**Kick-off: motorised pan-tilt head for the rental trade**

A rental firm that equips churches, lecture halls and small studios wants a robotic pan-tilt head, so that one operator can run several cameras. Its crews change every week. Leads get kicked, batteries are connected backwards, and units come home in a van. We plan 2,000 a year at a works cost of 600 euros, power supply included.

**Camera.** 4 kg, up to 100 mm wide, on 1/4-20 screws, and up to 50 mm out of balance. Each axis must deliver 4 N m.

**Movement.** 340 degrees of pan at up to 15 degrees/s, and 45 degrees of tilt each way at up to 10 degrees/s. The aim must hold when power fails, and the picture must not jump when the head reverses. Expect 200,000 pan sweeps in five years.

**Signals and power.** HDMI, SDI, control and camera power pass through the head, so that no lead drags round with the camera. One 12 V, 60 W supply feeds everything, including 24 W for the camera. A reversed supply or a shorted camera lead must do no damage.

**Size.** At most 4.5 kg and 340 mm high. The base stays within a 210 mm circle, and nothing but the camera and its plugs sweeps beyond 160 mm from the pan axis.

**Mounting.** Pan axis upright, on a 3/8-16 tripod screw with a locating pin 14 mm from it, or on the firm's wall and ceiling brackets. These take five M5 screws on a 170 mm circle, at 55.5, 124.5, 180, 235.5 and 304.5 degrees from the side where the leads leave.

**Use.** Indoors, 0 to 40 °C. The lead side must take a 100 N knock. Damaged sockets must be replaceable without readjusting the drives.

**Our side.** We build camera supports. We have three-axis mills and bar lathes, and two assemblers with hand tools. We can't lap gears or match them in pairs.

# The design

**What the camera asks of the axes**

1. *Load case.* A 4 kg camera weighs 40 N; 50 mm out of balance, it needs 40 × 0.05 = 2 N m to hold. The required 4 N m leaves as much again for acceleration and lead drag. I use 4 N m on both axes, so one drive design serves twice.

**One column, not a fork**

2. *Layout.* A fork carries the camera evenly, but needs a second column casting, bearing set and cover, and boxes the camera in. I choose one column, its face 62 mm from the pan axis, and an L-shaped cradle. The camera screw can sit 61 mm from the upright, which admits a body 122 mm wide.

3. *Price of the overhang.* From the furthest camera slot to the front tilt bearing is 78.5 mm, and the bearings stand 20 mm apart. The camera loads the rear one with 40 × 78.5 / 20 = 157 N and the front one with 197 N. Even with the drive's tooth force, 125 N, added beside the rear one, that is little against the roughly 2.9 kN static rating of a 30 × 42 × 7 bearing.

4. *Heights.* The tilt axis lies at 274 mm and the column's round top at 336 mm. With the axis 36 mm lower, a long, flat-bottomed camera could touch the turret at full tilt; the height leaves 36 × cos 45° = 25 mm for fingers. The tilt motor hangs below its axis, and the electronics stand behind the frame. The bay's corner, 124 mm back and 62 mm aside, sweeps 138 mm.

5. *Cradle.* It is two 6061 plates. Slots raise the shelf by 19 mm to balance different cameras, and two dowels in a groove keep the upright square while its M5 screws are loose. Those screws stand 22 mm apart, and their tapped holes run on into the shaft's journal. They span 22 + 5 = 27 mm, so the journal is 30 mm. The shelf's root rib puts its four M3 screws 5.25 mm above the edge on which it pivots, at the upright's chamfer: 40 × 61 / 5.25 = 465 N, or 116 N each if shared evenly. Even one screw alone would see only 465 / 5 = 93 MPa, against 640 MPa yield in grade 8.8.

**Holding aim without a brake**

6. *Worm drive.* A belt or planetary drive runs backwards when power fails, so it needs a brake on each axis. A single-start worm of 16 mm pitch diameter and module 1 has a lead angle of 3.6 degrees. It locks while friction exceeds tan 3.6° × cos 20° = 0.06.

7. *Ratio.* A NEMA 17 stepper gives about 0.18 N m at its set current. Through a 64-tooth wheel alone, at 35% efficiency, that is 0.18 × 64 × 0.35 = 4 N m, with no margin against lost steps. A 2:1 belt doubles it to 8 N m. Pan at 15 degrees/s then needs 320 rpm, tilt at 10 degrees/s 213 rpm. Steps are counted from a home sensor, which saves two encoders.

8. *Backlash.* Without lapped or matched gears, the mesh must be adjustable. An eccentric bush feeds the worm's carrier toward the wheel. A spring then presses the worm's tail bearing, which floats 0.15 mm each way, and takes up run-out and wear. At 4 N m the tooth force is 4 / 0.032 = 125 N, and it parts the gears with 125 × tan 20° = 45 N. The spring gives 16 N at the tail, doubled by leverage to 32 N, and I estimate 13 N more from the belt, which balances that. But the thrust acts 8 mm off the worm's axis, and in one direction it parts the teeth with a further 125 × 8 / 24 = 42 N. There the preload holds only to about 2 N m. Beyond that the worm backs onto its stop, and about 0.1 degree of play opens.

9. *Shared housing.* Turret chassis and column frame carry the same bearing bore, carrier tongue and pads. The pan wheel is keyed to a fixed hollow spindle, so motor and worm travel round it with the turret.

**Five lines across a turning joint**

10. *Cable crossing.* A slip ring fit for HDMI and SDI would take too much of 600 euros. Loose leads in the spindle's 22 mm bore would twist at every sweep. I coil one flat band, 1.8 × 9 mm, like a clock spring in a cassette under the turret. Its strands are 12 V, 0 V, control, HDMI and coax. In the coil it bends at 15.9 mm mean radius or more, 8.8 times its thickness. It is bent tighter, to about 8 mm, where its inner end is gripped, and so are its strands beyond that. The pan stops allow 344 degrees; the coil has about 430. A rotor turned by the turret leads the strands up the spindle.

**A base for careless crews**

11. *Base.* The 170 mm bolt circle and its screw heads lead to a 190 mm flange. The tripod thread is 10 mm long, in a 76 mm pad level with the rim.

12. *Guard bow.* A 7 mm steel rod stands 43 mm out from the connector panel, past the 39 mm of the power plug. With 100 N up or down at its tip, each leg sees 50 × 39.5 = 2 N m. At the drilled ends that is about 66 MPa, against 235 MPa yield. A foot under the tip widens the stand. It ends 0.5 mm above the rim's level, so that the base still seats on a bracket, and bears at most the weight of head and camera, 78 N.

13. *Electrics.* A fuse and a MOSFET guard the 12 V input. The camera outlet shuts off at 30 W or 4.3 A. With 24 W for the camera, 36 W remain for the head and the converters' losses. Open vents cool the boards, since use is indoors.

**Making 2,000 a year**

- *Base shell, bottom plate, chassis, frame:* die-cast A380. The chassis alone would start as a 1.2 kg billet if milled. Casting asks for draft, and for pads that we finish on three axes in one or two set-ups.
- *Turret shell and column cover:* moulded PC-ABS, with walls of 2.5 mm, or 3.5 mm round the grooved electronics bay, both drawn along the tilt axis from one seam.
- *Cassette and lid in acetal, rotor in PA6, lenses in polycarbonate:* moulded.
- *Panels, cassette arm, plug retainers, vanes:* laser-cut steel, bent where needed. Motor plates are laser-cut aluminium.
- *Cradle:* milled from plate and chromed. *Guard bow:* bent from rod, its turned foot welded on before chroming.
- *Shafts and gears:* turned, the wheels then hobbed. The spindle and worms are C45, the tilt shaft 7075 and the wheels phosphor bronze.
- *Worm carriers:* sawn from an extruded channel and bored in line.
- *Bought:* motors, belts, pulleys, bearings, sensors, connectors, fasteners, power supply.

**Assembly and service**

1. Bolt the spindle to the base, load the chassis with its bearings and lower it on.
2. Build both drives on the bench. Clamp each wheel, slide its drive in, set the mesh with the eccentric and tighten.
3. Build the column and bolt it to the chassis with four M4 screws and two dowels.
4. Fit the base panel with its board, then the coiled cassette. Plug in, fit the arm, tie the band and close the bottom plate.
5. Fit the column panel and main board, slide the turret shell on from the nose, and close the cover.
6. Screw on the cradle.

Sockets come out with their panels and boards, and the gears stay set. The column board needs the cover and main board off. The base board is slower: cradle, cover, main board, shell and bottom plate come off, the band is unplugged in the column, its tie is cut and the cassette comes out.

**Check against the brief**

- *Camera 4 kg, 100 mm wide, 1/4-20:* met; 122 mm fits. The camera screw itself isn't supplied.
- *4 N m per axis:* missed once the mesh is preloaded as reversal requires. Without preload there is a factor of 2 at an assumed 35% efficiency. The stronger spring that reversal calls for wedges the teeth with 88 + 13 + 42 - 45 = 98 N where the thrust closes them. At a friction of 0.1 the worm then needs 0.18 + 98 / sin 20° × 0.1 × 0.008 = 0.41 N m and gets 0.36 N m, so both motors must give twice the torque; their room, heat, current and force on the stops have to be checked.
- *Travel:* met; 340 degrees of pan, 45 degrees of tilt each way. At full tilt and lowest setting, a long, flat-bottomed camera still leaves 25 mm for fingers above the turret. With the tilt axis 36 mm lower it could touch the turret and crush them, and the shelf would clear it by under 2 mm. When a drive stalls, the controller backs it off, since the worm would hold whatever it had caught; that is to be tested.
- *Speed:* 15 and 10 degrees/s by design; torque at speed to be tested.
- *Aim held without power:* to be tested under vibration, which lowers friction.
- *No jump on reversal:* missed above about 2 N m in one direction, where 0.1 degree of play opens; below that, to be tested. The spring must give at least (45 + 42) / 2 = 44 N instead of 16 N, with the belt's estimated 13 N kept in reserve; the friction that this adds calls for the stronger motors.
- *200,000 sweeps:* to be tested on band and gears.
- *Signals through the head:* met in layout; the HDMI link is to be tested.
- *Several cameras to one operator:* the base has serial and Ethernet sockets for it; control of several heads together is to be tested.
- *60 W supply with 24 W for the camera:* to be tested.
- *Reversed supply, shorted lead:* guarded, to be tested. The HDMI, USB and RS-232 lines rely on their chips' own surge protection.
- *Mass 4.5 kg:* met as drawn; the design figure is 3.5 kg, though a sum by assemblies gives 3.8 kg. Whether the stronger motors, second bow and rope eyes stay within the 0.7 kg left has to be added up.
- *Size:* met; 336 mm high, 190 mm base, 138 mm sweep.
- *Mounting:* met, both patterns. Loose on a table with the column over the connectors, the head may tip on a slope of about 10 degrees; it must be screwed down. I estimate its centre of mass 48 mm out and 135 mm up. On the base's rim alone, 59.5 mm out, it would tip at 5 degrees. The foot under the guard bow moves the edge out to 77 mm: (77 - 48) / 135 = tan 12°, less 1.4 degrees for the foot's gap. On wall and ceiling brackets, head and camera each need a steel safety rope, with an eye in base and column. That is missed: the eyes' places, and the castings' strength under the jerk of a fall, have to be worked out.
- *0 to 40 °C:* to be tested. The vents also admit dust.
- *100 N knock:* missed at the plugs' level, which is unguarded, otherwise to be tested. The bow's rod is strong enough, but the bottom plate round its fixings is unproven, and the plugs stand higher than the bow, open to a blow at their own level. A second bow is needed above the plugs; its fixings and its clearance under the turret have to be worked out.
- *Sockets replaceable without readjusting the drives:* met, slowly at the base.
- *Trips in the van:* to be tested for shock and vibration.
- *2,000 a year:* not shown; the hours that two assemblers need per head have to be timed.
- *600 euros:* not costed; parts, labour and the changes still to come have to be summed before release. The shared drive, open-loop steppers, worms without brakes, coiled band and castings serve it.

The model that follows doesn't yet have the stronger spring and motors, the second bow or the eyes for the safety ropes. All of them hold up its release, and the spring with its stronger motors and the second bow must be proven first.

design.py (build123d, millimetres) builds the pieces and their assembly, and ends with product, the parts list, where each made piece names the folder of its shop programs. Its other words: bodies: what moves as one, the first standing still; joins: how the copies of a body hold; joints: a tree, each at 0 in the pose drawn; holds_by: the pair that keeps a setting, or hand, or load; stops: copies that meet at the end of a range; couples: gears, screws, belts and cables; springs: their two ends; cables: drawn only; order: each copy with the way it comes from, and how far; show: about six seconds of the product at work; beside: lies by the product; carries: the load of its use; yearly: how many are made in a year; spec: the ratings, loads, sizes and flows of such a product; drives: what moves each axis; tools: tool points with their payload. Part 1 of 4:

FILE: design.py
"""Robotic pan-tilt head: a fixed base, a turret with its column, and a cradle for a 4 kg camera."""

import functools
import math

from build123d import *


# ---- Axes
TILT_Z = 274  # the tilt axis meets the pan axis at this height; a long camera leaves 25 for fingers above the turret
PAN_HOME = 90  # at home both panels face the camera's rear
PAN_TRAVEL, TILT_TRAVEL = 340, 90

# ---- Base shell
FLANGE_R, FLANGE_H = 95, 24.5
DRUM_R, DRUM_H = 75.5, 57.5
CROWN_R, CROWN_H = 70, 58
NECK_R, NECK_H = 55, 58.8
SEAT_R, SEAT_H = 32, 60  # machined seat of the spindle
ROOF_Z, BASE_WALL, BASE_DRAFT = 54.8, 2.5, 2
FRONT_X, FRONT_WALL = 44.5, 2.5
EAR_X, EAR_Y, EAR_ROUND = 59.5, 62, 6
WINDOW_HALF, WINDOW_H = 54, 52.6
MOUNT_R, MOUNT_ANGLES, MOUNT_D = 85, (55.5, 124.5, 180, 235.5, 304.5), (6.6, 5.6)  # holes for M5, at the floor and under the head
MOUNT_WELL, MOUNT_SEAT = 8.8, 19.3  # wells for ISO 4762 M5 heads, wider by the die's draft
MOUNT_FOOT, FOOT_PLAY = 11.6, 0.7  # the holes' bosses reach down to the rim's level, through notches in the bottom plate
PLATE_Z, PLATE_T, PLATE_R = 1.5, 3, 91.3  # bottom plate, at its rim
PLATE_WEB, PLATE_FLOOR, PLATE_FLOOR_R, PLATE_RIM_R = 2, 3.5, 47, 79  # thin between the rim and the floor under the cassette
PLATE_RIB, PLATE_RIB_H, PLATE_RIB_R = 3, (10, 6), 37.5  # a rib from the floor to each screw: root, inner and outer height, start
PLATE_SCREW_R, PLATE_SCREW_ANGLES = 84, (68, 106, 152, 208, 254, 292)
PLATE_TONGUE_X, PLATE_TONGUE_W = 44, 26.6  # it passes under the panel
TRIPOD_D, TRIPOD_H, TRIPOD_PAD = 16, 8.5, 76  # the tripod bears on a pad that is level with the shell's rim
TRIPOD_THREAD, TRIPOD_PITCH, TRIPOD_PIN, TRIPOD_PIN_D = 9.525, 1.5875, (-14, 0), 5  # ISO 1222: 3/8-16 UNC, and the hole for the tripod's locating pin

# ---- Base panel: places are (y, z)
PANEL_T, BEND_R = 1.2, 1.2
PANEL_X, PANEL_HALF, PANEL_LOW, PANEL_TOP = 40.9, 56.5, 1.7, 54.2
SERIAL_IN, LAN, TALLY_IN, HDMI_OUT = (-41, 40.6), (-41, 20.7), (-25.6, 36.8), (-8.6, 37.3)
IR_EYE, DC_IN, ROCKER, SDI_OUT = (7, 40), (20.7, 40), (43, 44), (42, 26.2)
HDMI_LOCK = 10.5  # lock screw above the socket
VENT_W = 1.3
VENT_ROWS = [(-29.1, 49.8, 4, 6, 3.25), (-3.2, 49.8, 4, 11, 3.25),  # first y, z, height, count, pitch
             (-28.6, 27.8, 6, 3, 3.2), (-28.6, 18.4, 6, 3, 3.2), (4.5, 27.8, 6, 3, 3.2), (4.5, 18.4, 6, 3, 3.2),
             (-43.5, 7.2, 5.6, 7, 3.6), (21.9, 7.2, 5.6, 7, 3.6)]
BOW_D, BOW_HALF, BOW_Z, BOW_LEG, BOW_BEND, BOW_ANGLE, BOW_TAP = 7, 49.5, 8.3, 12, 12, 45, 8
BOW_R = BOW_BEND + (BOW_HALF - BOW_BEND) / math.cos(math.radians(BOW_ANGLE))
BOW_TIP = BOW_LEG + BOW_R - (BOW_R - BOW_BEND) * math.sin(math.radians(BOW_ANGLE))  # the rod's middle, from the panel
BOW_FOOT, BOW_FOOT_GAP = 10, 0.5  # the foot's diameter, and how far it ends above the rim's level
BOW_BLOCK, BLOCK_HOLE = (12, 16, 8), 3.5  # ties the bow and the panel to the bottom plate
RETAINER_T, RETAINER_W, RETAINER_OUT, RETAINER_FOOT, RETAINER_OFF = 1, 21, 16, 9.7, 7.6  # RETAINER_OFF: from the socket's middle
RETAINER_LIP, RETAINER_LIPS, RETAINER_NECK, RETAINER_WAIST = 3, [(5.5, 9.5), (12, RETAINER_OUT)], 3.5, 16  # turned-down edges, with notches between them
RETAINER_SCREWS = [(-6.2, -6.2), (6.2, -6.2)]
RETAINER_SLOTS = [(0, 7, 7, 2), (0, 12, 7, 2)]  # for a cable tie: middle, length, width

# ---- Turret shell and column cover
WALL = 2.5
SEAM, HALF, FACE_X, FACE_ROUND = -98, 62, -62, 8
SIDE_DRAFT, ROOF_DRAFT, COVER_DRAFT = 0.7, 1.5, 1
FLOOR_Z, SHOULDER_Z, TOP_Z, TOP_HALF = 61.5, 104, 118.3, 45  # on the pan axis
HUMP_Z, HUMP_X, HUMP_R, HUMP_FOOT, HUMP_HALF = 128.5, 5, 24.3, 26.3, 19.3
BLEND = 7
LABEL_X, LABEL_Z, LABEL_DEEP = (-68, -3), (65.5, 101), 0.2  # recess for the label on the turret's side
BACK_X, BAY_Z, BAY_X, BULGE_X, BAY_WALL = -107.5, 248.5, -124, -135, 3.5
STEP_R, STEP_X, HUB_R, HUB_X = 42.5, -117.5, 28.5, -127.5
SCOOP_HALF, SCOOP_DEPTH = 31, 7
CORNER_CUT = [(-113.5, -HALF, 59), (-124, -HALF, 71), (-131.5, -25, 59)]  # facet under the connector panel
GROOVE_Z, GROOVE_W, GROOVE_DEEP, GROOVE_FIRST, GROOVE_PITCH, GROOVES = (68, 150), 3.4, 2, 8.5, 6.2, 8
STRIP_W, STRIP_DEEP = 10, 0.4  # recess for the name strip, between the grooves
HUB_VENT_R, HUB_VENT, HUB_VENTS = 34.5, (6, 2), 17
BAY_VENT_Y, BAY_VENT_X = (36, 40, 44, 48, 52), -117.5
LENS_W, LENS_H, LENS_CROWN = 24, 34, 0.8
TALLY_Z, TALLY_L, TALLY_W, TALLY_PROUD, TALLY_CROWN = 120, 57, 6.4, 2.5, 2.9
BEZEL_X, BEZEL_Z, BEZEL_H = (-122.5, -70.5), (68.5, 198.5), 1.8  # raised frame round the column panel
OPENING_X, OPENING_Z = (-117.5, -75.5), (73, 194)
COVER_SCREW_R, COVER_SCREW_ANGLES = 53, (-11, 62.5, 117.5, 191)
COVER_SCREWS = [(COVER_SCREW_R * math.cos(math.radians(a)), TILT_Z + COVER_SCREW_R * math.sin(math.radians(a))) for a in COVER_SCREW_ANGLES]
BAY_SCREW = (47.5, 139)
BOSS_X, WELL_FLOOR = -82, 2.2  # where the cover's wells meet the shell's bosses
SLOT_HALF, TONGUE_X = 33.5, -53  # the floor slides over the spindle, and the cover's tongue shuts the slot
LIP_H, FORK_Y, SLIDE_PLAY = 2, 12, 0.25
SHELL_SCREWS = [(-32, 236), (32, 236)]  # behind the cradle

# ---- Column panel: places are (x, z)
SIDE_Y, SIDE_X, SIDE_Z = -58.9, -119.5, (71.5, 196)
SIDE_FLANGE_Z, SIDE_FLANGE_Y, SIDE_SCREWS = (133, 175), -31.5, [(-36, 140), (-36, 168)]
SERIAL_OUT, REMOTE, DC_OUT, ZOOM = (-108, 179.3), (-88.3, 180), (-96.5, 161), (-107.7, 136)
DIP, USB, TALLY_OUT, SDI_IN, HDMI_IN = (-85, 131), (-88.5, 114), (-84, 102.7), (-109.3, 86), (-84, 86.5)
VOLT_LAMPS = [(-92 + 3 * k, 146.5) for k in range(4)]
SIDE_POSTS, SIDE_POST_H = [(-113.5, 149), (-110, 112), (-82, 191), (-93, 99)], PANEL_T + 15

# ---- Cradle
UPRIGHT_X, UPRIGHT_T, UPRIGHT_R, UPRIGHT_Z = -60.5, 6, 37, 276.5
CRADLE_LOW, HEEL_TOP, HEEL_Y, HEEL_ROUND, THROAT_R, TOE_R = 213.5, 225, -90, 4, 22, 10
RISE_Y, RISE_Z, RISE_W, RISE_HEAD, RISE_DEEP = 11, (255, 300), 5.5, 10.4, 3  # slots that set the cradle's height
GUIDE_R, GUIDE_W, GUIDE_DEEP, GUIDE_PROUD = 20, 4.1, 2.8, 2.5  # two dowels on the hub ride in a groove in the upright's back
UPRIGHT_HOLES, UPRIGHT_HOLE = [(-21, 298), (0, 310), (21, 298)], 3
SHELF_X, SHELF_Y, SHELF_TOP, SHELF_T, SHELF_ROUND, RIB_W = 29, 14, 222, 5.5, 10, 6
CAMERA_SLOT = 6.6  # for 1/4-20 UNC camera screws
CAMERA_SLOTS = [(-19.5, -74, -5.5), (-6.5, -58, -5.5), (6.5, -74, -5.5)]  # x, from y, to y
CAMERA_HOLE = (-6.5, -74)
SHELF_SCREWS = [(y, SHELF_TOP - SHELF_T / 2) for y in (-80, -52, -24, 4)]
SHELF_TAP = 7.5
PAD_T, PAD_INSET, PAD_PLAY = 1, 1.5, 0.4
SHELF_ROOT = UPRIGHT_X + UPRIGHT_T

# ---- Both joints. A deck is the flat side of a casting: Z runs along the joint's axis, the worm lies toward -X.
DECK_Z, DECK_X = 67, -66.5
PAN = Location((0, 0, DECK_Z))
TILT = Plane((DECK_X, 0, TILT_Z), x_dir=(0, 0, 1), z_dir=(-1, 0, 0)).location
DECK_T, PAD_H, STOCK, CAST_ROUND = 4, 6, 0.4, 0.8
BORE, RACE, BEARING_W, LIP_D = 30, 42, 7, 38.5  # 6806 bearings
BEARINGS = (2, 22)
RING_Z, RING_T, RING_GROOVE, BOSS_R, BOSS_H = BEARINGS[1] + BEARING_W, 1.5, 43.2, 25, 32.5
MODULE, TEETH, WORM_D, FLANK_GAP = 1, 64, 16, 0.01  # normal module; the mesh spring closes the gap that is drawn between the flanks
HELIX = math.degrees(math.asin(MODULE / WORM_D))  # 3.6 degrees
LEAD = math.pi * MODULE / math.cos(math.radians(HELIX))  # the wheel's transverse pitch
WHEEL_D = MODULE * TEETH / math.cos(math.radians(HELIX))
WORM_X, WORM_Z = -round((WHEEL_D + WORM_D) / 2, 2), 29
WHEEL_W, WHEEL_RECESS, WEB_D, WEB_Z, WHEEL_HUB, HUB_TOP = 10, 53, 58, (33.5, 36.5), 38, 42.5
THROAT_W, HOB_R = 4, WORM_D / 2 + 1.25 * MODULE  # the flanks wrap the worm over this much of the face; the hob is a copy of the worm, with longer tips
KEY_W, KEY_L, KEY_DEEP, KEY_Z = 4, 8, 2.5, 38.4
VANE_T, VANE_R, VANE_TAB = 1, 29, (3.9, 2.2)  # the tab that lies in the keyway: width, depth
NUT_D, NUT_H, NUT_SLOT, NUT_PITCH, THREAD_END, SHAFT_END = 38, 5, (4, 1.8), 1.5, 41.8, 49.5
SHAFT_BORE, SHOULDER_D, JOURNAL_FIT = 22, 33, 0.01
SPINDLE_FLANGE, SPINDLE_PILOT, SPINDLE_PCD = 48, 26, 38
HUB_D, HUB_BACK, HUB_BORE_Z, HUB_TAP = 60, -0.5, 12, 11  # the tilt shaft's flange
STOP_R, STOP_D, STOP_H, STOP_SEAT, TILT_STOP = 28, 4, 8, 50, 46.5  # STOP_SEAT: the foot of the base's pin
PIN_PRESS, PIN_SLIP = 3.98, 4.05  # reamed holes for the 4 mm pins
SENSOR_ANGLE, SENSOR_R, SENSOR_EAR, SENSOR_POST, SENSOR_Z = -114, 36, 7.5, 9, 39
SENSOR_SCREWS = [tuple((Rot(0, 0, SENSOR_ANGLE) * Pos(SENSOR_R, k * SENSOR_EAR)).position)[:2] for k in (-1, 1)]
CARRIER_L, CARRIER_IN, CARRIER_OUT, CARRIER_T = 27.5, 21, 27, 6
CARRIER_HOLES = [(i * 7.8, j * 17.5) for i in (-1, 1) for j in (-1, 1)]
SLIDE_X, SLIDE_W, SLIDE_H, SLIDE_FIT = (-10, 9), 6, 1.5, 0.04  # the deck's tongue, on which the carrier slides toward the wheel
ECCENTRIC_D, ECCENTRIC_H, ECCENTRIC_HEX, ECCENTRIC_L, ECCENTRIC_HOLE, THROW = 6.8, 6.5, 7, 10, 3.2, 0.4  # a bush that pushes the carrier into mesh
ECCENTRIC_AT = (WORM_X - CARRIER_L / 2 - ECCENTRIC_D / 2, 0)
LUG_SCREWS = [(9.5, 9.5), (-9.5, -9.5)]
JOURNAL, WORM_RACE, WORM_L, WORM_NECK, NECK_ROUND, WORM_END = 6, 19, 24, 9.5, 0.8, 50  # 626 bearings
PLUG_D, PLUG_PITCH, PLUG_L, PLUG_RECESS, PLUG_KEY, PLUG_IN = 18, 1, 6, (14.5, 0.8), 6, 0.7  # M18 x 1; its rim bears on a bearing's outer ring
KEEPER_T, WORM_PASS = 4, 14
KEEPER_LEG_X, KEEPER_LEG_H = (-22, -14), 11.5  # the leg that reaches round the lug and backs the mesh spring
FLOAT = 0.15  # the worm's tail bearing slides so far each way in its seat, toward the wheel and from it
SPRING_WIRE, SPRING_D, SPRING_COILS, SPRING_FREE, SPRING_L = 0.6, 4, 6, 11, 8  # 5.4 N/mm, 16 N on the tail bearing
SPRING_SCREW, SPRING_Y = (5, 5), (CARRIER_IN + CARRIER_OUT) / 2  # thread and length of the set screw that seats it
RACE_SEAT, WORM_SEAT = RACE - 0.015, WORM_RACE + 0.01  # main bearings are tight; the worm's slide under the thrust plug
MOTOR, MOTOR_L, MOTOR_HOLES, MOTOR_PILOT, MOTOR_PLATE_T = 42.3, 34, 31, 22, 3  # NEMA 17
PULLEYS, BELT_TEETH, BELT_PITCH, BELT_W, BELT_C, BELT_Y = (40, 20), 75, 2, 6, 44.544, 38.5
FRAME_HALF, LEG_Y, LEG_TOP, FRAME_RIB, FRAME_R = 57, 43, 119, 10, 42
LEG_RIB, LEG_RAMP, CHASSIS_RIM, CHASSIS_NOSE = 13.5, (135, 178), 14, 36  # the rims are deepest where the column meets the chassis
JOINT_M, JOINT_Y, JOINT_Z, DOWEL_Z, LUG_T, LUG_TOP = 4, 49, (73, 83), 96, 8.5, 104  # the screws stand 1.5 diameters from the legs' edges

# ---- Boards
BOARD_T, LAMP_T = 1.6, 1
BASE_BOARD_Z = 34
BASE_BOARD = [(-46, -52), (39, -52), (39, 11), (13, 11), (13, -13), (-13, -13), (-13, 16), (9, 16), (9, 41), (-53, 41), (-53, -30), (-46, -37)]  # the bay for the cassette is open, so the board comes off the cables
BASE_BOARD_SCREWS = [(17, -28), (25, 3), (-20, -46), (-45, 5), (-20, 36)]
STANDOFF_SEAT, STANDOFF_L = 7, 45
MAIN_X = DECK_X - STANDOFF_SEAT - STANDOFF_L
MAIN_Y, MAIN_Z, MAIN_SCREWS = (-39, 40), (78, 230), [(-15, 125), (34, 125), (-34.5, 215.3), (18, 215.3)]
SIDE_BOARD = [(-117, 97), (-101, 97), (-101, 76), (-77.5, 76), (-77.5, 195), (-117, 195)]
LAMP_L, LAMP_W, LAMP_SCREW, LAMP_LEAD, LAMP_PADS, LAMP_POST, LENS_FLANGE = 44, 12, 12.5, -20.3, 6, 3.7, 1.5
LAMP_LEDS = (-17.4, -6, 0, 6, 17.4)

# ---- Connectors: width and height of the body that passes the panel
RJ45, MINI_DIN, HDMI, USB_A, DIP_BODY, OUTLET, VOLT_LAMP = (16, 13.2), (13, 14), (15, 5.6), (14, 6.4), (6, 21), (17, 11), (2.6, 4)
JACK_D, EYE_D, BNC_D, BARREL_D, SOCKET_FLAT, ROCKER_CUT, PLAY = 5.6, 4.6, 12.7, 10, 0.8, (19.2, 13), 0.4
# Shell legs and locating pegs, about the middle of a socket's pins on its board: x, y, hole
RJ45_LEGS, RJ45_PEGS = [(4.57, y, 1.6) for y in (-7.75, 7.75)], [(7.62, y, 3.25) for y in (-5.715, 5.715)]
MINI_DIN_LEGS, USB_LEGS = [(-6.3, 0, 1.6), (6.3, 0, 1.6), (0, -6.8, 1.6)], [(x, -2.7, 2.3) for x in (-6.57, 6.57)]
HDMI_LEGS, UPRIGHT_HDMI_LEGS = ([(x, y, 1.2) for x in rows for y in (-7.25, 7.25)] for rows in ((2, 7), (-3.5, 3.5)))
RJ45_BACK, HDMI_BACK, RJ45_ASIDE, USB_ASIDE, LEG_L = 16, 11, 3.3, 1.3, 2.6  # where the pins lie behind the panel, or beside an upright socket's middle
LEAD_PLUG, HARNESS_PLUG, VIDEO_PLUG, COAX_PLUG = (10, 4.6, 8), (20, 6, 8), (16, 4, 5), (5, 8)
# The main board's sockets lie on its outer face, and open over its lower (-1) or upper (1) edge: y, edge
MAIN_PLUGS = {"pan motor": (-16, -1), "pan sensor": (-31, -1), "tally lamp": (31, 1), "tilt motor": (-3, 1), "tilt sensor": (-31, 1), "hub lamp": (13, 1)}
MAIN_HARNESS, MAIN_LINK, SIDE_LINK, SIDE_VIDEO = (26, -1), (3, -1), (-97, 153), HDMI_IN

# ---- Cable cassette. All that crosses the pan joint is one flat band, coiled on edge like a clock spring between a fixed cup and a rotor that turns with the turret.
STRAND, STRANDS = 1.8, ("12 V", "0 V", "control", "video", "coax")  # from the band's lower edge up; they are webbed together from the bush to the rotor
BAND_W, COIL_R, COIL_TURNS = STRAND * len(STRANDS), 30.2, 4.25
CUP_R, CUP_ROOF, CUP_WALL, BELL_R, BELL_Z = 31.3, 17, 1.5, 15.7, 22.5  # inside
LINER_R, LINER_SHOULDER, LINER_GRIP, LINER_PRESS, LINER_L = (10.4, 9.6), 12, 2.8, 0.1, 6  # the cup's neck: pressed into the spindle, it is the rotor's lower bearing
SPUR_X, SPUR_Y, SPUR_W, BUSH_X, BUSH_W, BUSH_T, BUSH_SQUEEZE = -30.7, 28.7, 4.6, -29.1, 8.4, 5, 0.6  # the band's way out, and the grip on its fixed end
LID_T, LID_LIP, LID_HOLE, LID_PLAY = 1, (1, 3.4), 18.6, 0.1  # the lip's thickness and height
CUP_RIM = (0.7, 1.4)  # round the cup's mouth: how far it stands out, and its height
LID_BARB, BARB_ARC, BARB_FIRST, LID_WINDOW = 0.6, 12, 50, (1.5, 28)  # three barbs snap over it; a window under each, so wide and so many degrees long, lets the lip spring
ARBOR_R, ARBOR_Z, ARBOR_FLAT, ARBOR_ROUND = 15, 20, 10.6, 7  # the rotor's drum
PINCH, PINCH_X = 1.5, (-5, 2)  # the gap in the drum's wall that grips the band's inner end
ROTOR_R, ROTOR_TOP, ROTOR_PLAY, ROTOR_KEY = (9.8, 8.9), 120, 0.3, 3  # its tube, at the foot and at the mouth; the notch by which the arm drives it
ARM_Z, ARM_W, ARM_EYE, ARM_KNEE, ARM_TAB, ARM_SCREW = 117.3, 10, 26, -45, (10, 11), (14.5, 124)  # under the hump, from the rotor's mouth to the column frame
TIE_X, TIE_T, TIE_W = -34, 1, 2.5
BASE_HARNESS, BASE_VIDEO, BASE_POWER = (-48, SPUR_Y), (-44, -19), (4, 23)  # the first two hang under the board, behind the cassette
POWER_PITCH, POWER_HOLE = 3.96, 1.7  # JST VH header, with pins 1.14 square

# ---- Power adaptor
BRICK, BRICK_AT, BRICK_ANGLE, BRICK_TAIL = (120, 53, 33), (171.5, -52), 16.5, 25
BRICK_DIMPLES = (98, 37, 3, 0.6)  # spacing along and across, diameter, depth
BRICK_LABEL = (88, 44, 0.3)  # recess
HANK_AT, HANK_ANGLE, HANK_TURNS, HANK_TIE = (132, 27), 10, 4, (12.4, 17.4, 0.6, 3)  # the tie round the spare cord: width and height inside, thickness, breadth

UP = (Align.CENTER, Align.CENTER, Align.MIN)
DOWN = (Align.CENTER, Align.CENTER, Align.MAX)
TAP_DRILL = {2.5: 2.05, 3: 2.5, 4: 3.3, 5: 4.2}
CLEAR = {2.5: 2.9, 3: 3.4, 4: 4.5, 5: 5.5}
SINK = {3: 6.8, 4: 9}  # countersinks for ISO 10642
CLINCH_HOLE = 4.2


def tan(degrees):
    return math.tan(math.radians(degrees))


def polar(r, degrees):
    return r * math.cos(math.radians(degrees)), r * math.sin(math.radians(degrees))


def box_corners(us, vs):
    return [(us[0], vs[0]), (us[1], vs[0]), (us[1], vs[1]), (us[0], vs[1])]


def outline(corners, plane=Plane.XY):
    """A face through corners (u, v), or (u, v, radius) where the corner is rounded."""
    with BuildSketch() as sketch:
        with BuildLine():
            Polyline(*[c[:2] for c in corners], close=True)
        make_face()
        for u, v, *radius in corners:
            if radius and radius[0] > 0:
                fillet(sketch.vertices().sort_by_distance((u, v, 0))[0], radius[0])
    face = sketch.face()
    return plane * (face if face.normal_at().Z > 0 else -face)


def turned(profile):
    """Revolves corners (r, z) about Z."""
    revolve(outline(profile, Plane.XZ), Axis.Z)


def post(d, low, high, draft=3, mode=Mode.ADD):
    """A drafted boss or cored hole at the current locations: d across at high, wider at low."""
    wide, tall = d / 2 + abs(high - low) * tan(draft), abs(high - low)
    with Locations((0, 0, min(low, high))):
        Cone(*((wide, d / 2) if high > low else (d / 2, wide)), tall, align=UP, mode=mode)


def boss(d, floor, high, draft):
    """A cast post at the current locations, blended into the floor from which it rises or hangs."""
    foot, under = d / 2 + abs(high - floor) * tan(draft), floor - math.copysign(1, high - floor)
    add(Solid.revolve(outline([(0, under), (foot + 1, under), (foot + 1, floor), (foot, floor, CAST_ROUND), (d / 2, high), (0, high)], Plane.XZ), 360, Axis.Z))


def pocket(face, depth, draft):
    """A cored pocket over a face, with rounded floor corners."""
    with BuildPart() as room:
        extrude(face, depth, taper=-draft)
        fillet(room.faces().sort_by(Axis.Z)[0].edges(), CAST_ROUND)
    return room.part


def bore(d, low, high):
    """A plain hole at the current locations."""
    with Locations((0, 0, low)):
        Cylinder(d / 2, high - low, align=UP, mode=Mode.SUBTRACT)


def tapped(m, depth, drilled):
    """A blind tapped hole into -Z at the current locations."""
    bore(m, -depth, 0)
    bore(TAP_DRILL[m], -drilled, 0)


def block(xs, ys, zs, mode=Mode.ADD):
    with Locations((sum(xs) / 2, sum(ys) / 2, sum(zs) / 2)):
        Box(*(abs(b - a) for a, b in (xs, ys, zs)), mode=mode)


def along_x(x, places, way=1):
    """Locations at (y, z) places, with Z along x."""
    return [Plane((x, y, z), x_dir=(0, way, 0), z_dir=(way, 0, 0)).location for y, z in places]


# ================================================================ Turret shell and column cover

SEAM_LOW = FLOOR_Z + SEAM * tan(ROOF_DRAFT)
NOSE_R = (HALF + SEAM * tan(SIDE_DRAFT)) * math.cos(math.radians(SIDE_DRAFT))


def half_width(x):
    return HALF - abs(x - SEAM) * tan(SIDE_DRAFT if x > SEAM else COVER_DRAFT)


def arch(profile, low):
    """Corners (x, r), carried over the tilt axis and down both sides to low."""
    with BuildPart() as body:
        revolve(outline(profile, Plane.XY.offset(TILT_Z)), Axis((0, 0, TILT_Z), (1, 0, 0)), 180)
        both = [c for c in profile if c[1]] + [(c[0], -c[1], *c[2:]) for c in reversed(profile) if c[1]]
        extrude(outline(both, Plane.XY.offset(low)), TILT_Z - low)
    return body.part


def mound(x, low, high, foot, top, wall):
    """A flat-topped ridge that runs from the column to a round nose at x, and sweeps up into the column's face."""
    lean = (foot - top) / (high - low)
    inset = wall * math.hypot(1, lean)
    roof = Plane((x, 0, high), x_dir=(1, 0, -tan(ROOF_DRAFT)), z_dir=(tan(ROOF_DRAFT), 0, 1))
    below, above = high - 50, BLEND + 4
    flank = [(top - inset + below * lean, -below), (top - inset - above * lean, above)]
    with BuildPart() as body:
        section = Plane(roof.origin, x_dir=(0, -1, 0), z_dir=-roof.x_dir)
        revolve(outline([(0, -below), *flank, (0, above)], section), Axis(roof.origin, roof.z_dir), 180)
        extrude(outline([*flank, *[(-r, z) for r, z in reversed(flank)]], section), x - SEAM + 10)
        level = lambda u: high - wall - (u - x) * tan(ROOF_DRAFT)
        root = FACE_X - wall - 0.2
        side = [(SEAM - 5, 40), (140, 40), (140, level(140)), (root, level(root), BLEND + wall), (root, level(root) + BLEND + wall + 1), (SEAM - 5, level(root) + BLEND + wall + 1)]
        extrude(outline(side, Plane.XZ), 140, both=True, mode=Mode.INTERSECT)
    return body.part


def creases(part, where):
    """The edges at which two faces meet at an angle, among those whose middle passes the test."""
    found = []
    for edge in part.edges():
        if where(edge @ 0.5):
            faces = [f for f in part.faces() if any(edge.is_same(e) for e in f.edges())]
            if len(faces) == 2 and faces[0].normal_at(edge @ 0.5).get_angle(faces[1].normal_at(edge @ 0.5)) > 10:
                found.append(edge)
    return found


def nose_plan(x, r, back, z):
    """A round nose at x, with sides that open toward back."""
    u, v = polar(r, 90 - SIDE_DRAFT)
    mouth = v + (x + u - back) * tan(SIDE_DRAFT)
    with BuildSketch(Plane.XY.offset(z)) as plan:
        with BuildLine():
            Polyline((x + u, v), (back, mouth), (back, -mouth), (x + u, -v))
            ThreePointArc((x + u, -v), (x + r, 0), (x + u, v))
        make_face()
    return plan.sketch


@functools.cache
def turret_body(wall=0.0):
    """Turret and column front as one solid; with wall, the room inside."""
    back = SEAM - bool(wall)
    side = lambda x: HALF - (x - SEAM) * tan(SIDE_DRAFT) - wall / math.cos(math.radians(SIDE_DRAFT))
    with BuildPart() as turret:
        extrude(nose_plan(0, NOSE_R - wall, back, 50), 100)
        add(mound(0, SHOULDER_Z, TOP_Z, NOSE_R, TOP_HALF, wall), mode=Mode.INTERSECT)
        split(bisect_by=Plane((0, 0, FLOOR_Z + wall), z_dir=(-tan(ROOF_DRAFT), 0, 1)))
        if not wall:
            fillet(creases(turret.part, lambda p: p.X > back + 1 and p.Z < SHOULDER_Z + 4), 1.5)
            fillet(creases(turret.part, lambda p: p.X > FACE_X + 0.5 and p.Z > SHOULDER_Z + 4), 2)
    with BuildPart() as hump:
        add(mound(HUMP_X, TOP_Z, HUMP_Z, HUMP_FOOT, HUMP_HALF, wall))
        extrude(nose_plan(HUMP_X, HUMP_R - wall, back, SHOULDER_Z), 50, mode=Mode.INTERSECT)
        if not wall:
            fillet(creases(hump.part, lambda p: p.X > FACE_X + 0.5 and p.Z > HUMP_Z - 3), 1.5)
    with BuildPart() as body:
        add(turret.part)
        add(hump.part)
        add(arch([(back, 0), (back, side(back)), (FACE_X - wall, side(FACE_X - wall), FACE_ROUND - wall), (FACE_X - wall, 0)], SHOULDER_Z - 15))
        if not wall:
            fillet(creases(body.part, lambda p: abs(p.X - FACE_X) < FACE_ROUND + 1 and SHOULDER_Z < p.Z < HUMP_Z + BLEND + 1), 2)
    return body.part


def bulge(inset, front):
    """The plan of the electronics bay."""
    corner = (BAY_X + inset, half_width(BAY_X + inset) - min(inset, WALL))
    mouth = (front, HALF - min(inset, WALL) + (front - SEAM) * tan(COVER_DRAFT))
    with BuildSketch() as plan:
        with BuildLine():
            Polyline(corner, mouth, (mouth[0], -mouth[1]), (corner[0], -corner[1]))
            ThreePointArc((corner[0], -corner[1]), (BULGE_X + inset, 0), corner)
        make_face()
        fillet(plan.vertices().group_by(Axis.X)[0], 3 if not inset else 1)
    return plan.face()


@functools.cache
def cover_body(wall=0.0):
    """The column's back as one solid; with wall, the room inside."""
    front = SEAM + bool(wall)
    side = lambda x: HALF - wall + (x - SEAM) * tan(COVER_DRAFT)
    with BuildPart() as bay:
        extrude(bulge(wall * BAY_WALL / WALL, front), 290, dir=(0, 0, 1))
        split(bisect_by=Plane((SEAM, 0, SEAM_LOW + wall), z_dir=(tan(ROOF_DRAFT), 0, 1)))
        split(bisect_by=Plane((BACK_X, 0, BAY_Z - wall), z_dir=(tan(ROOF_DRAFT), 0, -1)))
        if not wall:
            fillet(creases(bay.part, lambda p: p.X < front - 1), 1.5)
        a, b, c = map(Vector, CORNER_CUT)
        inward = (c - a).cross(b - a).normalized()
        inward *= math.copysign(1, inward.Z)
        split(bisect_by=Plane(a + inward * wall, z_dir=inward))
        radius = (SCOOP_HALF**2 + SCOOP_DEPTH**2) / (2 * SCOOP_DEPTH)
        with Locations(*along_x(HUB_X + wall, [(0, BAY_Z - SCOOP_DEPTH + radius)], -1)):
            Cone(radius + wall - 2, radius + wall + 2, 12, align=UP, mode=Mode.SUBTRACT)
    with BuildPart() as body:
        add(bay.part)
        add(arch([(front, 0), (front, side(front)), (BACK_X + wall, side(BACK_X + wall), 3.5 - wall), (BACK_X + wall, STEP_R - wall, 1 + wall),
                  (STEP_X + wall, STEP_R - wall - 0.5, 3.5 - wall), (STEP_X + wall, HUB_R - wall, 1 + wall), (HUB_X + wall, HUB_R - wall - 0.5, 3 - wall), (HUB_X + wall, 0)], BAY_Z - 15))
    return body.part


def seam_face(inset):
    """The outline of the seam, inset."""
    with BuildSketch(Plane.YZ.offset(SEAM)) as face:
        with BuildLine():
            r, low = HALF - inset, SEAM_LOW + inset
            Polyline((r, TILT_Z), (r, low), (-r, low), (-r, TILT_Z))
            ThreePointArc((-r, TILT_Z), (0, TILT_Z + r), (r, TILT_Z))
        make_face()
    return face.sketch


def astride(xs, zs, radii, y):
    """A frame or opening that lies across the seam, with draft toward both ends."""
    drop = [abs(x - SEAM) * tan(COVER_DRAFT) for x in xs]
    return outline([(xs[0], zs[0] + drop[0], radii[0]), (SEAM, zs[0]), (xs[1], zs[0] + drop[1], radii[1]),
                    (xs[1], zs[1] - drop[1], radii[1]), (SEAM, zs[1]), (xs[0], zs[1] - drop[0], radii[1])], Plane.XZ.offset(-y))


def bezel(way):
    """The half of the raised frame that lies on one side of the seam."""
    with BuildPart() as frame:
        extrude(astride(BEZEL_X, BEZEL_Z, (8, 5), -HALF + 2), 6)
        split(bisect_by=Plane((SEAM, -HALF - BEZEL_H, 0), z_dir=(-way * tan(COVER_DRAFT), 1, 0)))
        fillet(frame.faces().sort_by(Axis.Y)[0].edges(), 1.2)
        split(bisect_by=Plane((SEAM, 0, 0), z_dir=(way, 0, 0)))
    return frame.part


@functools.cache
def seam_openings():
    """The connector window and the tally bar's slot."""
    with BuildPart() as openings:
        extrude(astride(OPENING_X, OPENING_Z, (1, 1), -HALF + 5), 10)
        with BuildSketch(Plane.XZ.offset(-HALF + 5)):
            with Locations((SEAM, TALLY_Z)):
                SlotOverall(TALLY_L, TALLY_W, rotation=90)
        extrude(amount=-10)
    return openings.part


@functools.cache
def floor_slot():
    with BuildPart() as slot:
        extrude(nose_plan(0, SLOT_HALF, SEAM - 5, SEAM_LOW - 4), 14)
    return slot.part


def nose_forks():
    """Two ribs that slide over the chassis's nose and carry the shell's far end."""
    low, high = FLOOR_Z + WALL - 0.2, DECK_Z + CHASSIS_RIM
    with BuildPart() as forks:
        with BuildSketch(Plane.YZ.offset(NOSE_R - WALL)):
            with Locations((-FORK_Y, low), (FORK_Y, low)):
                Rectangle(1.8, high + 7 - low, align=(Align.CENTER, Align.MIN))
        extrude(amount=SLOT_HALF - 1 - NOSE_R + WALL, taper=0.6)
        notch = [(SLOT_HALF - 2, DECK_Z - 3 * SLIDE_PLAY), (CHASSIS_NOSE + 0.6, DECK_Z - SLIDE_PLAY / 2), (CHASSIS_NOSE + 0.6, high + SLIDE_PLAY / 2), (SLOT_HALF - 2, high + 3 * SLIDE_PLAY)]
        extrude(outline(notch, Plane.XZ), 2 * FORK_Y, both=True, mode=Mode.SUBTRACT)
    return forks.part


@functools.cache
def make_turret_shell():
    inside = FACE_X - WALL
    with BuildPart() as lip:  # it stops at the connector window and the tally bar
        extrude(seam_face(WALL / 2 + 0.1) - seam_face(WALL), -LIP_H)
        block((SEAM - 5, SEAM), (-HALF, 0), (OPENING_Z[0] - 2, OPENING_Z[1] + 2.5), Mode.SUBTRACT)
        block((SEAM - 5, SEAM), (0, HALF), (TALLY_Z - TALLY_L / 2 - 2.5, TALLY_Z + TALLY_L / 2 + 2.5), Mode.SUBTRACT)
    with BuildPart() as shell:
        add(turret_body())
        add(bezel(1))
        add(turret_body(WALL), mode=Mode.SUBTRACT)
        add(lip.part)
        for (y, z), angle in zip(COVER_SCREWS, COVER_SCREW_ANGLES):  # bosses for the cover, tied to the wall
            with Locations(*along_x(0, [(y, z)])):
                post(6.4, inside + 1, BOSS_X, 1)
            with BuildSketch(Plane.YZ.offset(inside - 2)):
                with Locations((y, z)):
                    with PolarLocations(5, 1, angle):
                        Rectangle(5, 1.7)
            extrude(amount=BOSS_X - inside + 6, taper=0.7)
            with Locations(*along_x(BOSS_X, [(y, z)], -1)):
                post(2.2, 0, BOSS_X - inside, 0.5, Mode.SUBTRACT)
        add(nose_forks())
        side_wall = Plane((SEAM, -HALF + LABEL_DEEP, 0), x_dir=(1, tan(SIDE_DRAFT), 0), z_dir=(tan(SIDE_DRAFT), -1, 0))
        extrude(outline([(x - SEAM, z, 1) for x, z in box_corners(LABEL_X, LABEL_Z)], side_wall), 1, mode=Mode.SUBTRACT)
        with Locations(*along_x(0, SHELL_SCREWS)):
            post(7, inside + 0.5, DECK_X)
        with Locations(*along_x(FACE_X, SHELL_SCREWS)):
            CounterSinkHole(CLEAR[3] / 2, SINK[3] / 2, 6, 90)
        with Locations(*along_x(FACE_X, [(0, TILT_Z)])):
            bore(HUB_D + 1.5, -WALL - 1, 1)
        add(seam_openings(), mode=Mode.SUBTRACT)
        add(floor_slot(), mode=Mode.SUBTRACT)
    return shell.part


@functools.cache
def cover_piercings():
    """Screw wells and vents, all open toward the back."""
    with BuildPart() as holes:
        for places, floor in ((COVER_SCREWS, BOSS_X), ([BAY_SCREW], MAIN_X)):
            with Locations(*along_x(0, places)):
                post(5.9, BULGE_X - 1, floor - WELL_FLOOR, 0.6)
                post(3.3, floor - WELL_FLOOR - 1, floor, 0.6)
        for y in (side * y for side in (-1, 1) for y in BAY_VENT_Y):
            with BuildSketch(Plane.YZ.offset(BAY_VENT_X)):
                with Locations((y, BAY_Z)):
                    Rectangle(1.6, 2 * WALL + 2)
            extrude(amount=BULGE_X - BAY_VENT_X, taper=-0.7)
    return holes.part


@functools.cache
def make_column_cover():
    with BuildPart() as grooves:
        with BuildSketch(Plane.YZ.offset(BULGE_X - 1)):
            with Locations(*[(side * (GROOVE_FIRST + k * GROOVE_PITCH), sum(GROOVE_Z) / 2) for side in (-1, 1) for k in range(GROOVES)]):
                Rectangle(GROOVE_W, GROOVE_Z[1] - GROOVE_Z[0])
        extrude(amount=16)
        extrude(bulge(GROOVE_DEEP, SEAM), 250, dir=(0, 0, 1), mode=Mode.SUBTRACT)
    with BuildPart() as strip:
        block((BULGE_X - 1, BAY_X), (-STRIP_W / 2, STRIP_W / 2), GROOVE_Z)
        extrude(bulge(STRIP_DEEP, SEAM), 250, dir=(0, 0, 1), mode=Mode.SUBTRACT)
    with BuildPart() as wells:
        with Locations(*along_x(0, COVER_SCREWS)):
            post(8.6, BACK_X + 1, BOSS_X, 0.6)
        with Locations(*along_x(0, [BAY_SCREW])):
            post(8.8, BULGE_X, MAIN_X, 0.6)
        extrude(bulge(GROOVE_DEEP + 0.5, 0), 340, dir=(0, 0, 1), mode=Mode.INTERSECT)
    with BuildPart() as cover:
        add(cover_body())
        add(bezel(-1))
        add(cover_body(WALL), mode=Mode.SUBTRACT)
        add([grooves.part, strip.part], mode=Mode.SUBTRACT)
        add(wells.part)
        extrude(seam_face(WALL / 2) - seam_face(WALL + 0.3), -LIP_H - 0.2, mode=Mode.SUBTRACT)
        with BuildSketch(Plane.YZ.offset(BAY_X + 1)):  # a ledge that backs the column panel against the push of a plug
            with Locations((SIDE_Y + PANEL_T + SLIDE_PLAY, sum(SIDE_Z) / 2)):
                Rectangle(1.8, SIDE_Z[1] - SIDE_Z[0] - 14, align=(Align.MIN, Align.CENTER))
        extrude(amount=SIDE_X + 2.2 - BAY_X - 1, taper=2)
        root, length = SLOT_HALF - SEAM * tan(SIDE_DRAFT) - SLIDE_PLAY, TONGUE_X - SEAM
        with BuildSketch(Plane.YZ.offset(SEAM - LIP_H - 1)):  # the tongue that shuts the turret's floor
            with Locations((0, SEAM_LOW + WALL / 2 + 0.05)):
                Rectangle(2 * root, WALL - 0.1)
        extrude(amount=length + LIP_H + 1, taper=SIDE_DRAFT)
        with BuildSketch(Plane.YZ.offset(STEP_X - 1)):
            pitch = math.pi * HUB_VENT_R / (HUB_VENTS - 1)
            with Locations((0, TILT_Z)):
                with PolarLocations(HUB_VENT_R, HUB_VENTS, 0, 180, endpoint=True):
                    Rectangle(*HUB_VENT)
                with Locations(*[(side * HUB_VENT_R, -k * pitch) for side in (-1, 1) for k in (1, 2, 3)]):
                    Rectangle(*HUB_VENT)
        extrude(amount=WALL + 2, mode=Mode.SUBTRACT)
        with BuildSketch(Plane.YZ.offset(HUB_X - 1)):
            with Locations((0, TILT_Z)):
                Ellipse(LENS_W / 2, LENS_H / 2)
        extrude(amount=WALL + 2, mode=Mode.SUBTRACT)
        add(cover_piercings(), mode=Mode.SUBTRACT)
        add(seam_openings(), mode=Mode.SUBTRACT)
    return cover.part


# ================================================================ Base

SPINDLE_SCREWS = [polar(SPINDLE_PCD / 2, 45 + 90 * k) for k in range(4)]
SPINDLE_DOWEL, BASE_DOWEL, BASE_STOP = (SPINDLE_PCD / 2, 0), polar(SPINDLE_PCD / 2, PAN_HOME), polar(STOP_R, -PAN_HOME)  # the dowel clocks the spindle, and with it the vane
MOUNT_HOLES = [polar(MOUNT_R, a) for a in MOUNT_ANGLES]
PLATE_SCREWS = [polar(PLATE_SCREW_R, a) for a in PLATE_SCREW_ANGLES]
PLATE_TOP, LID_Z = PLATE_Z + PLATE_T, PLATE_Z + PLATE_FLOOR
CUP_Z = LID_Z + LID_T


@functools.cache
def base_body():
    with BuildPart() as flange:
        Cone(FLANGE_R, FLANGE_R - FLANGE_H * tan(BASE_DRAFT), FLANGE_H, align=UP)
        bay = [(EAR_X, -110), (110, -110), (110, 110), (EAR_X, 110), (EAR_X, EAR_Y), (FRONT_X - 3, EAR_Y), (FRONT_X - 3, -EAR_Y), (EAR_X, -EAR_Y)]
        extrude(outline(bay), FLANGE_H, taper=-BASE_DRAFT, mode=Mode.SUBTRACT)
        fillet(creases(flange.part, lambda p: p.X > EAR_X - 2 and 1 < p.Z < FLANGE_H - 1), EAR_ROUND)
        fillet([e for e in flange.faces().sort_by(Axis.Z)[-1].edges() if abs(e.center().Y) > 1 or e.center().X < 0], 2)
    with BuildPart() as drum:
        turned([(0, 0), (DRUM_R + 5, 0), (DRUM_R + 5, FLANGE_H), (DRUM_R, FLANGE_H, 2), (DRUM_R - (DRUM_H - FLANGE_H) * tan(BASE_DRAFT), DRUM_H), (0, DRUM_H)])
        split(bisect_by=Plane((FRONT_X, 0, 0), z_dir=(-1, 0, -tan(1))))
        fillet(creases(drum.part, lambda p: p.Z > FLANGE_H + 3), 2)
    with BuildPart() as steps:
        turned([(0, DRUM_H - 1), (CROWN_R + 0.5, DRUM_H - 1), (CROWN_R, CROWN_H), (NECK_R + 0.2, CROWN_H), (NECK_R, NECK_H), (0, NECK_H)])
        split(bisect_by=Plane((FRONT_X - 4, 0, DRUM_H), z_dir=(-1, 0, -0.3)))
    with BuildPart() as body:
        add([flange.part, drum.part, steps.part])
    return body.part


@functools.cache
def base_room():
    """All that the die's core fills: the hollow and the panel's window."""
    flange, drum, ceiling = FLANGE_R - BASE_WALL, DRUM_R - BASE_WALL, FLANGE_H - BASE_WALL
    with BuildPart() as room:
        turned([(0, 0), (flange, 0), (flange - ceiling * tan(BASE_DRAFT), ceiling, 1.5), (drum, ceiling, 3), (drum - (ROOF_Z - ceiling) * tan(BASE_DRAFT), ROOF_Z, 1.5), (0, ROOF_Z)])
        split(bisect_by=Plane((FRONT_X - FRONT_WALL, 0, 0), z_dir=(-1, 0, -tan(1))))
        low = WINDOW_HALF + WINDOW_H * tan(1.3)
        extrude(outline([(-low, 0), (low, 0), (WINDOW_HALF, WINDOW_H, 0.8), (-WINDOW_HALF, WINDOW_H, 0.8)], Plane.YZ.offset(FRONT_X - 6)), 8)
    return room.part

def mount_pins():
    """The core's pins for the mounting holes."""
    with BuildPart() as pins:
        with Locations(*MOUNT_HOLES):
            Cone(MOUNT_D[0] / 2, MOUNT_D[1] / 2, MOUNT_SEAT, align=UP)
    return pins.part


def mount_feet(play, end):
    """The plan of the bosses round the three mounting holes that lie over the hollow, out to the radius end."""
    half = MOUNT_FOOT / 2 + play
    foot = outline([(MOUNT_R - half, -half, half - 0.1), (end, -half), (end, half), (MOUNT_R - half, half, half - 0.1)])
    return [Rot(0, 0, angle) * foot for angle in MOUNT_ANGLES[1:-1]]


@functools.cache
def base_casting():
    ceiling = FLANGE_H - BASE_WALL
    with BuildPart() as base:
        add(base_body())
        post(2 * SEAT_R, DRUM_H, SEAT_H + STOCK, 6)
        add(base_room(), mode=Mode.SUBTRACT)
        for foot in mount_feet(0, FLANGE_R - BASE_WALL + 0.3):  # joined to the wall; a screw's preload goes straight down into the mount
            extrude(foot, ceiling + 0.5, taper=-BASE_DRAFT)
        post(SPINDLE_PILOT - 5, ROOF_Z - 1, SEAT_H - 2.2, 15, Mode.SUBTRACT)
        with Locations(*PLATE_SCREWS):
            boss(7.6, ceiling, PLATE_TOP, 2)
        with Locations(*BASE_BOARD_SCREWS):
            boss(6, ROOF_Z, BASE_BOARD_Z, 1.5)
        with Locations(BASE_STOP):
            boss(8, ROOF_Z, STOP_SEAT, 3)
        with BuildSketch(Plane.XY.offset(ROOF_Z + 0.5)):  # a lip behind the panel's top edge
            with Locations((PANEL_X - PANEL_T - 1.7, 0)):
                Rectangle(2.8, 2 * WINDOW_HALF)
        extrude(amount=-2.7, taper=6)
        add(mount_pins(), mode=Mode.SUBTRACT)
        with Locations(*MOUNT_HOLES):
            post(MOUNT_WELL, FLANGE_H, MOUNT_SEAT, BASE_DRAFT, Mode.SUBTRACT)
    return base.part


def make_base_shell():
    with BuildPart() as base:
        add(base_casting())
        bore(2 * SEAT_R + 2, SEAT_H, SEAT_H + 1)
        bore(SPINDLE_PILOT, ROOF_Z - 1, SEAT_H)
        with Locations(*SPINDLE_SCREWS):
            bore(CLEAR[4], ROOF_Z - 1, SEAT_H)
        with Locations(BASE_STOP, BASE_DOWEL):
            bore(PIN_PRESS, STOP_SEAT, SEAT_H)
        with Locations(*[Location((x, y, PLATE_TOP), (180, 0, 0)) for x, y in PLATE_SCREWS]):
            tapped(4, 10, 13)
        with Locations(*[Location((x, y, BASE_BOARD_Z), (180, 0, 0)) for x, y in BASE_BOARD_SCREWS]):
            tapped(3, 8, 10)
    return base.part


def make_guard_bow():
    with BuildPart() as bow:
        with BuildLine() as path:
            leg = Line((0, -BOW_HALF), (BOW_LEG, -BOW_HALF))
            for radius, angle in ((BOW_BEND, BOW_ANGLE), (BOW_R, 180 - 2 * BOW_ANGLE), (BOW_BEND, BOW_ANGLE)):
                leg = JernArc(leg @ 1, leg % 1, radius, angle)
            Line(leg @ 1, (0, BOW_HALF))
        with BuildSketch(Plane.YZ):
            with Locations((-BOW_HALF, 0)):
                Circle(BOW_D / 2)
        sweep(path=path.line)
        with Locations(*along_x(0, [(-BOW_HALF, 0), (BOW_HALF, 0)], -1)):
            tapped(4, BOW_TAP, BOW_TAP + 2)
    return bow.part


def make_bow_foot():
    """Welded under the bow's tip, it keeps a loose head from tipping over its connectors."""
    r, high = BOW_FOOT / 2, BOW_Z - BOW_D / 2 - BOW_FOOT_GAP
    with BuildPart() as foot:
        turned([(0, 0), (r - 0.5, 0), (r, 0.5), (r, high), (0, high)])
    return foot.part


# ================================================================ Cradle

RISE = [0, TILT_Z - RISE_Z[0] + (RISE_W - 5) / 2]  # at the lowest the groove's end meets the upper dowel, at the highest the slots' ends meet the screws
GUIDE_Z = (TILT_Z - GUIDE_R - math.ceil(RISE[1]), TILT_Z + GUIDE_R)


def upright_outline():
    """In (y, z)."""
    top = UPRIGHT_Z + UPRIGHT_R
    return outline([(HEEL_Y, CRADLE_LOW, HEEL_ROUND), (UPRIGHT_R, CRADLE_LOW, TOE_R), (UPRIGHT_R, top, UPRIGHT_R - 0.01), (-UPRIGHT_R, top, UPRIGHT_R - 0.01),
                    (-UPRIGHT_R, HEEL_TOP, THROAT_R), (HEEL_Y, HEEL_TOP, HEEL_ROUND)])


def make_cradle_upright():
    """Built lying on its back: x and y are the product's y and z."""
    with BuildPart() as upright:
        extrude(upright_outline(), UPRIGHT_T)
        chamfer(upright.faces().sort_by(Axis.Z)[-1].edges(), 0.5)
        for width, depth in ((RISE_HEAD, RISE_DEEP), (RISE_W, UPRIGHT_T)):
            with BuildSketch(Plane.XY.offset(UPRIGHT_T)):
                with Locations(*[(y, sum(RISE_Z) / 2) for y in (-RISE_Y, RISE_Y)]):
                    SlotCenterToCenter(RISE_Z[1] - RISE_Z[0], width, rotation=90)
            extrude(amount=-depth, mode=Mode.SUBTRACT)
        with BuildSketch():
            with Locations((0, sum(GUIDE_Z) / 2)):
                SlotCenterToCenter(GUIDE_Z[1] - GUIDE_Z[0], GUIDE_W, rotation=90)
        extrude(amount=GUIDE_DEEP, mode=Mode.SUBTRACT)
        with Locations(*UPRIGHT_HOLES):
            bore(UPRIGHT_HOLE, 0, UPRIGHT_T)
        with Locations(*[Location((y, z, 0), (180, 0, 0)) for y, z in SHELF_SCREWS]):
            CounterSinkHole(CLEAR[3] / 2, SINK[3] / 2, UPRIGHT_T, 90)
    return upright.part


def shelf_face(inset=0.0, gap=0.0):
    """The plan of the shelf or its pad, with the camera slots."""
    with BuildSketch() as plan:
        add(outline([(SHELF_ROOT + inset, HEEL_Y + inset), (SHELF_X - inset, HEEL_Y + inset, SHELF_ROUND - inset), (SHELF_X - inset, SHELF_Y - inset, SHELF_ROUND - inset), (SHELF_ROOT + inset, SHELF_Y - inset)]))
        for x, start, end in CAMERA_SLOTS:
            with Locations((x, (start + end) / 2)):
                SlotCenterToCenter(end - start, CAMERA_SLOT + gap, rotation=90, mode=Mode.SUBTRACT)
        with Locations(CAMERA_HOLE):
            Circle((CAMERA_SLOT + gap) / 2, mode=Mode.SUBTRACT)
    return plan.sketch


def make_cradle_shelf():
    with BuildPart() as shelf:
        extrude(Pos(0, 0, CRADLE_LOW) * shelf_face(), SHELF_TOP - CRADLE_LOW)
        block((SHELF_ROOT + RIB_W, SHELF_X), (HEEL_Y, SHELF_Y), (CRADLE_LOW, SHELF_TOP - SHELF_T), Mode.SUBTRACT)
        chamfer([e for e in shelf.faces().sort_by(Axis.Z)[-1].outer_wire().edges() if e.center().X > SHELF_ROOT + 1], 0.5)
        with Locations(*along_x(SHELF_ROOT, SHELF_SCREWS, -1)):
            tapped(3, SHELF_TAP, SHELF_TAP + 2)
    return shelf.part


def make_shelf_pad():
    with BuildPart() as pad:
        extrude(shelf_face(PAD_INSET, PAD_PLAY), PAD_T)
    return pad.part


# ================================================================ Panels and plates

BASE_RETAINER = (HDMI_OUT[0], HDMI_OUT[1] - RETAINER_OFF)
SIDE_RETAINER = (HDMI_IN[0] - RETAINER_OFF, HDMI_IN[1])
BASE_RETAINER_SCREWS = [(BASE_RETAINER[0] + u, BASE_RETAINER[1] + v) for u, v in RETAINER_SCREWS]
SIDE_RETAINER_SCREWS = [(SIDE_RETAINER[0] + v, SIDE_RETAINER[1] - u) for u, v in RETAINER_SCREWS]
BLOCK_X, BLOCK_Y = PANEL_X - PANEL_T - BOW_BLOCK[0] / 2, BOW_HALF + BLOCK_HOLE
BLOCK_SCREWS = [(BLOCK_X, side * (BLOCK_Y + BLOCK_HOLE)) for side in (-1, 1)]
BEND_OUT = BEND_R + PANEL_T
SIDE_EDGE = DECK_X - PAD_H - BEND_OUT


def window(at, size, turn=0):
    with Locations(at):
        RectangleRounded(size[0] + PLAY, size[1] + PLAY, 0.3, rotation=turn, mode=Mode.SUBTRACT)


def pierce(d, *places):
    with Locations(*places):
        Circle(d / 2, mode=Mode.SUBTRACT)


def d_hole(d, at):
    """Its flat keeps a round socket from turning."""
    r = (d + PLAY) / 2
    with BuildSketch(mode=Mode.PRIVATE) as hole:
        Circle(r)
        with Locations((0, 2 * r - SOCKET_FLAT)):
            Rectangle(2 * r, 2 * r, mode=Mode.SUBTRACT)
    add(Pos(*at) * hole.sketch, mode=Mode.SUBTRACT)


def hdmi_face(grow=0.0):
    """The D shape of an HDMI type A shell."""
    w, h = HDMI[0] / 2 + grow, HDMI[1] / 2 + grow
    return outline([(-w, h, 0.4), (-w, 1.8 - h, 0.4), (2.2 - w, -h, 0.4), (w - 2.2, -h, 0.4), (w, 1.8 - h, 0.4), (w, h, 0.4)])


def elbow(t, r, a, b):
    """The section of a right-angle bend: its outer corner at the origin, legs a along +u and b along +v."""
    return [(0, 0, r + t), (a, 0), (a, t), (t, t, r), (t, b), (0, b)]


def base_panel_face():
    """In (y, z)."""
    with BuildSketch() as face:
        add(outline([(*c, 1) for c in box_corners((-PANEL_HALF, PANEL_HALF), (PANEL_LOW, PANEL_TOP))]))
        window((0, PLATE_Z), (PLATE_TONGUE_W, 2 * PLATE_WEB))
        window(SERIAL_IN, RJ45)
        window(LAN, RJ45)
        with Locations(ROCKER):
            Rectangle(*ROCKER_CUT, mode=Mode.SUBTRACT)
        add(Pos(*HDMI_OUT) * hdmi_face(PLAY / 2), mode=Mode.SUBTRACT)
        pierce(JACK_D + PLAY, TALLY_IN)
        pierce(EYE_D + PLAY, IR_EYE)
        d_hole(BARREL_D, DC_IN)
        d_hole(BNC_D, SDI_OUT)
        pierce(CLEAR[3], (HDMI_OUT[0], HDMI_OUT[1] + HDMI_LOCK))
        pierce(CLEAR[4], (-BOW_HALF, BOW_Z), (BOW_HALF, BOW_Z))
        pierce(CLINCH_HOLE, *BASE_RETAINER_SCREWS)
        for y, z, height, count, pitch in VENT_ROWS:
            with Locations(*[(y + k * pitch, z) for k in range(count)]):
                SlotOverall(height, VENT_W, rotation=90, mode=Mode.SUBTRACT)
    return face.sketch


def make_base_panel():
    with BuildPart() as panel:
        extrude(Plane.YZ.offset(PANEL_X) * base_panel_face(), -PANEL_T)
    return panel.part


def make_bow_block():
    """Stands on z = 0; the bow's screw passes along x."""
    with BuildPart() as bracket:
        Box(*BOW_BLOCK, align=UP)
        with Locations((0, BLOCK_HOLE)):
            bore(3, 0, BOW_BLOCK[2])
        with Locations(*along_x(-BOW_BLOCK[0] / 2, [(-BLOCK_HOLE, BOW_Z - PLATE_TOP)])):
            bore(CLEAR[4], 0, BOW_BLOCK[0])
    return bracket.part


def column_panel_face():
    """In (x, z), as far as its flange's bend."""
    with BuildSketch() as face:
        add(outline([(SIDE_X, SIDE_Z[0], 2), (SIDE_EDGE, SIDE_Z[0], 1), (SIDE_EDGE, SIDE_Z[1], 1), (SIDE_X, SIDE_Z[1], 2)]))
        window(SERIAL_OUT, RJ45, 90)
        for at, size in ((REMOTE, MINI_DIN), (ZOOM, MINI_DIN), (DC_OUT, OUTLET), (DIP, DIP_BODY), (USB, USB_A)):
            window(at, size)
        window(((VOLT_LAMPS[0][0] + VOLT_LAMPS[-1][0]) / 2, VOLT_LAMPS[0][1]), (VOLT_LAMPS[-1][0] - VOLT_LAMPS[0][0] + VOLT_LAMP[0], VOLT_LAMP[1]))
        add(Pos(*HDMI_IN) * Rot(0, 0, -90) * hdmi_face(PLAY / 2), mode=Mode.SUBTRACT)
        pierce(JACK_D + PLAY, TALLY_OUT)
        d_hole(BNC_D, SDI_IN)
        pierce(CLINCH_HOLE, *SIDE_RETAINER_SCREWS)
    return face.sketch


def make_column_panel():
    with BuildPart() as panel:
        extrude(Plane.XZ.offset(-SIDE_Y) * column_panel_face(), -PANEL_T)
        section = Plane((DECK_X - PAD_H, SIDE_Y, SIDE_FLANGE_Z[0]), x_dir=(0, 1, 0), z_dir=(0, 0, 1))
        extrude(outline(elbow(PANEL_T, BEND_R, SIDE_FLANGE_Y - SIDE_Y, BEND_OUT + 0.5), section), SIDE_FLANGE_Z[1] - SIDE_FLANGE_Z[0])
        with Locations(*along_x(DECK_X - PAD_H, SIDE_SCREWS)):
            bore(CLEAR[3], -PANEL_T, 0)
    return panel.part


def make_plug_retainer():
    """A shelf beside an HDMI socket, to which its plug is tied. The foot lies on z = 0."""
    with BuildPart() as retainer:
        section = Plane((0, 0, 0), x_dir=(0, -1, 0), z_dir=(-1, 0, 0))
        extrude(outline(elbow(RETAINER_T, RETAINER_T, RETAINER_FOOT, RETAINER_OUT), section), RETAINER_W / 2, both=True)
        for way in (-1, 1):
            block((way * RETAINER_WAIST / 2, way * RETAINER_W), (-RETAINER_T, 0), (RETAINER_NECK, RETAINER_OUT), Mode.SUBTRACT)
            lip = [(way * (RETAINER_W / 2 - u), -v, *r) for u, v, *r in elbow(RETAINER_T, RETAINER_T, (RETAINER_W - RETAINER_WAIST) / 2, RETAINER_LIP)]
            for start, end in RETAINER_LIPS:
                extrude(outline(lip, Plane.XY.offset(start)), end - start)
        with Locations(*RETAINER_SCREWS):
            bore(CLEAR[3], 0, RETAINER_T)
        with BuildSketch(Plane.XZ):
            for x, z, length, width in RETAINER_SLOTS:
                with Locations((x, z)):
                    SlotOverall(length, width)
        extrude(amount=RETAINER_T, mode=Mode.SUBTRACT)
    return retainer.part


PLATE_EDGE = PANEL_X - PANEL_T - PLAY
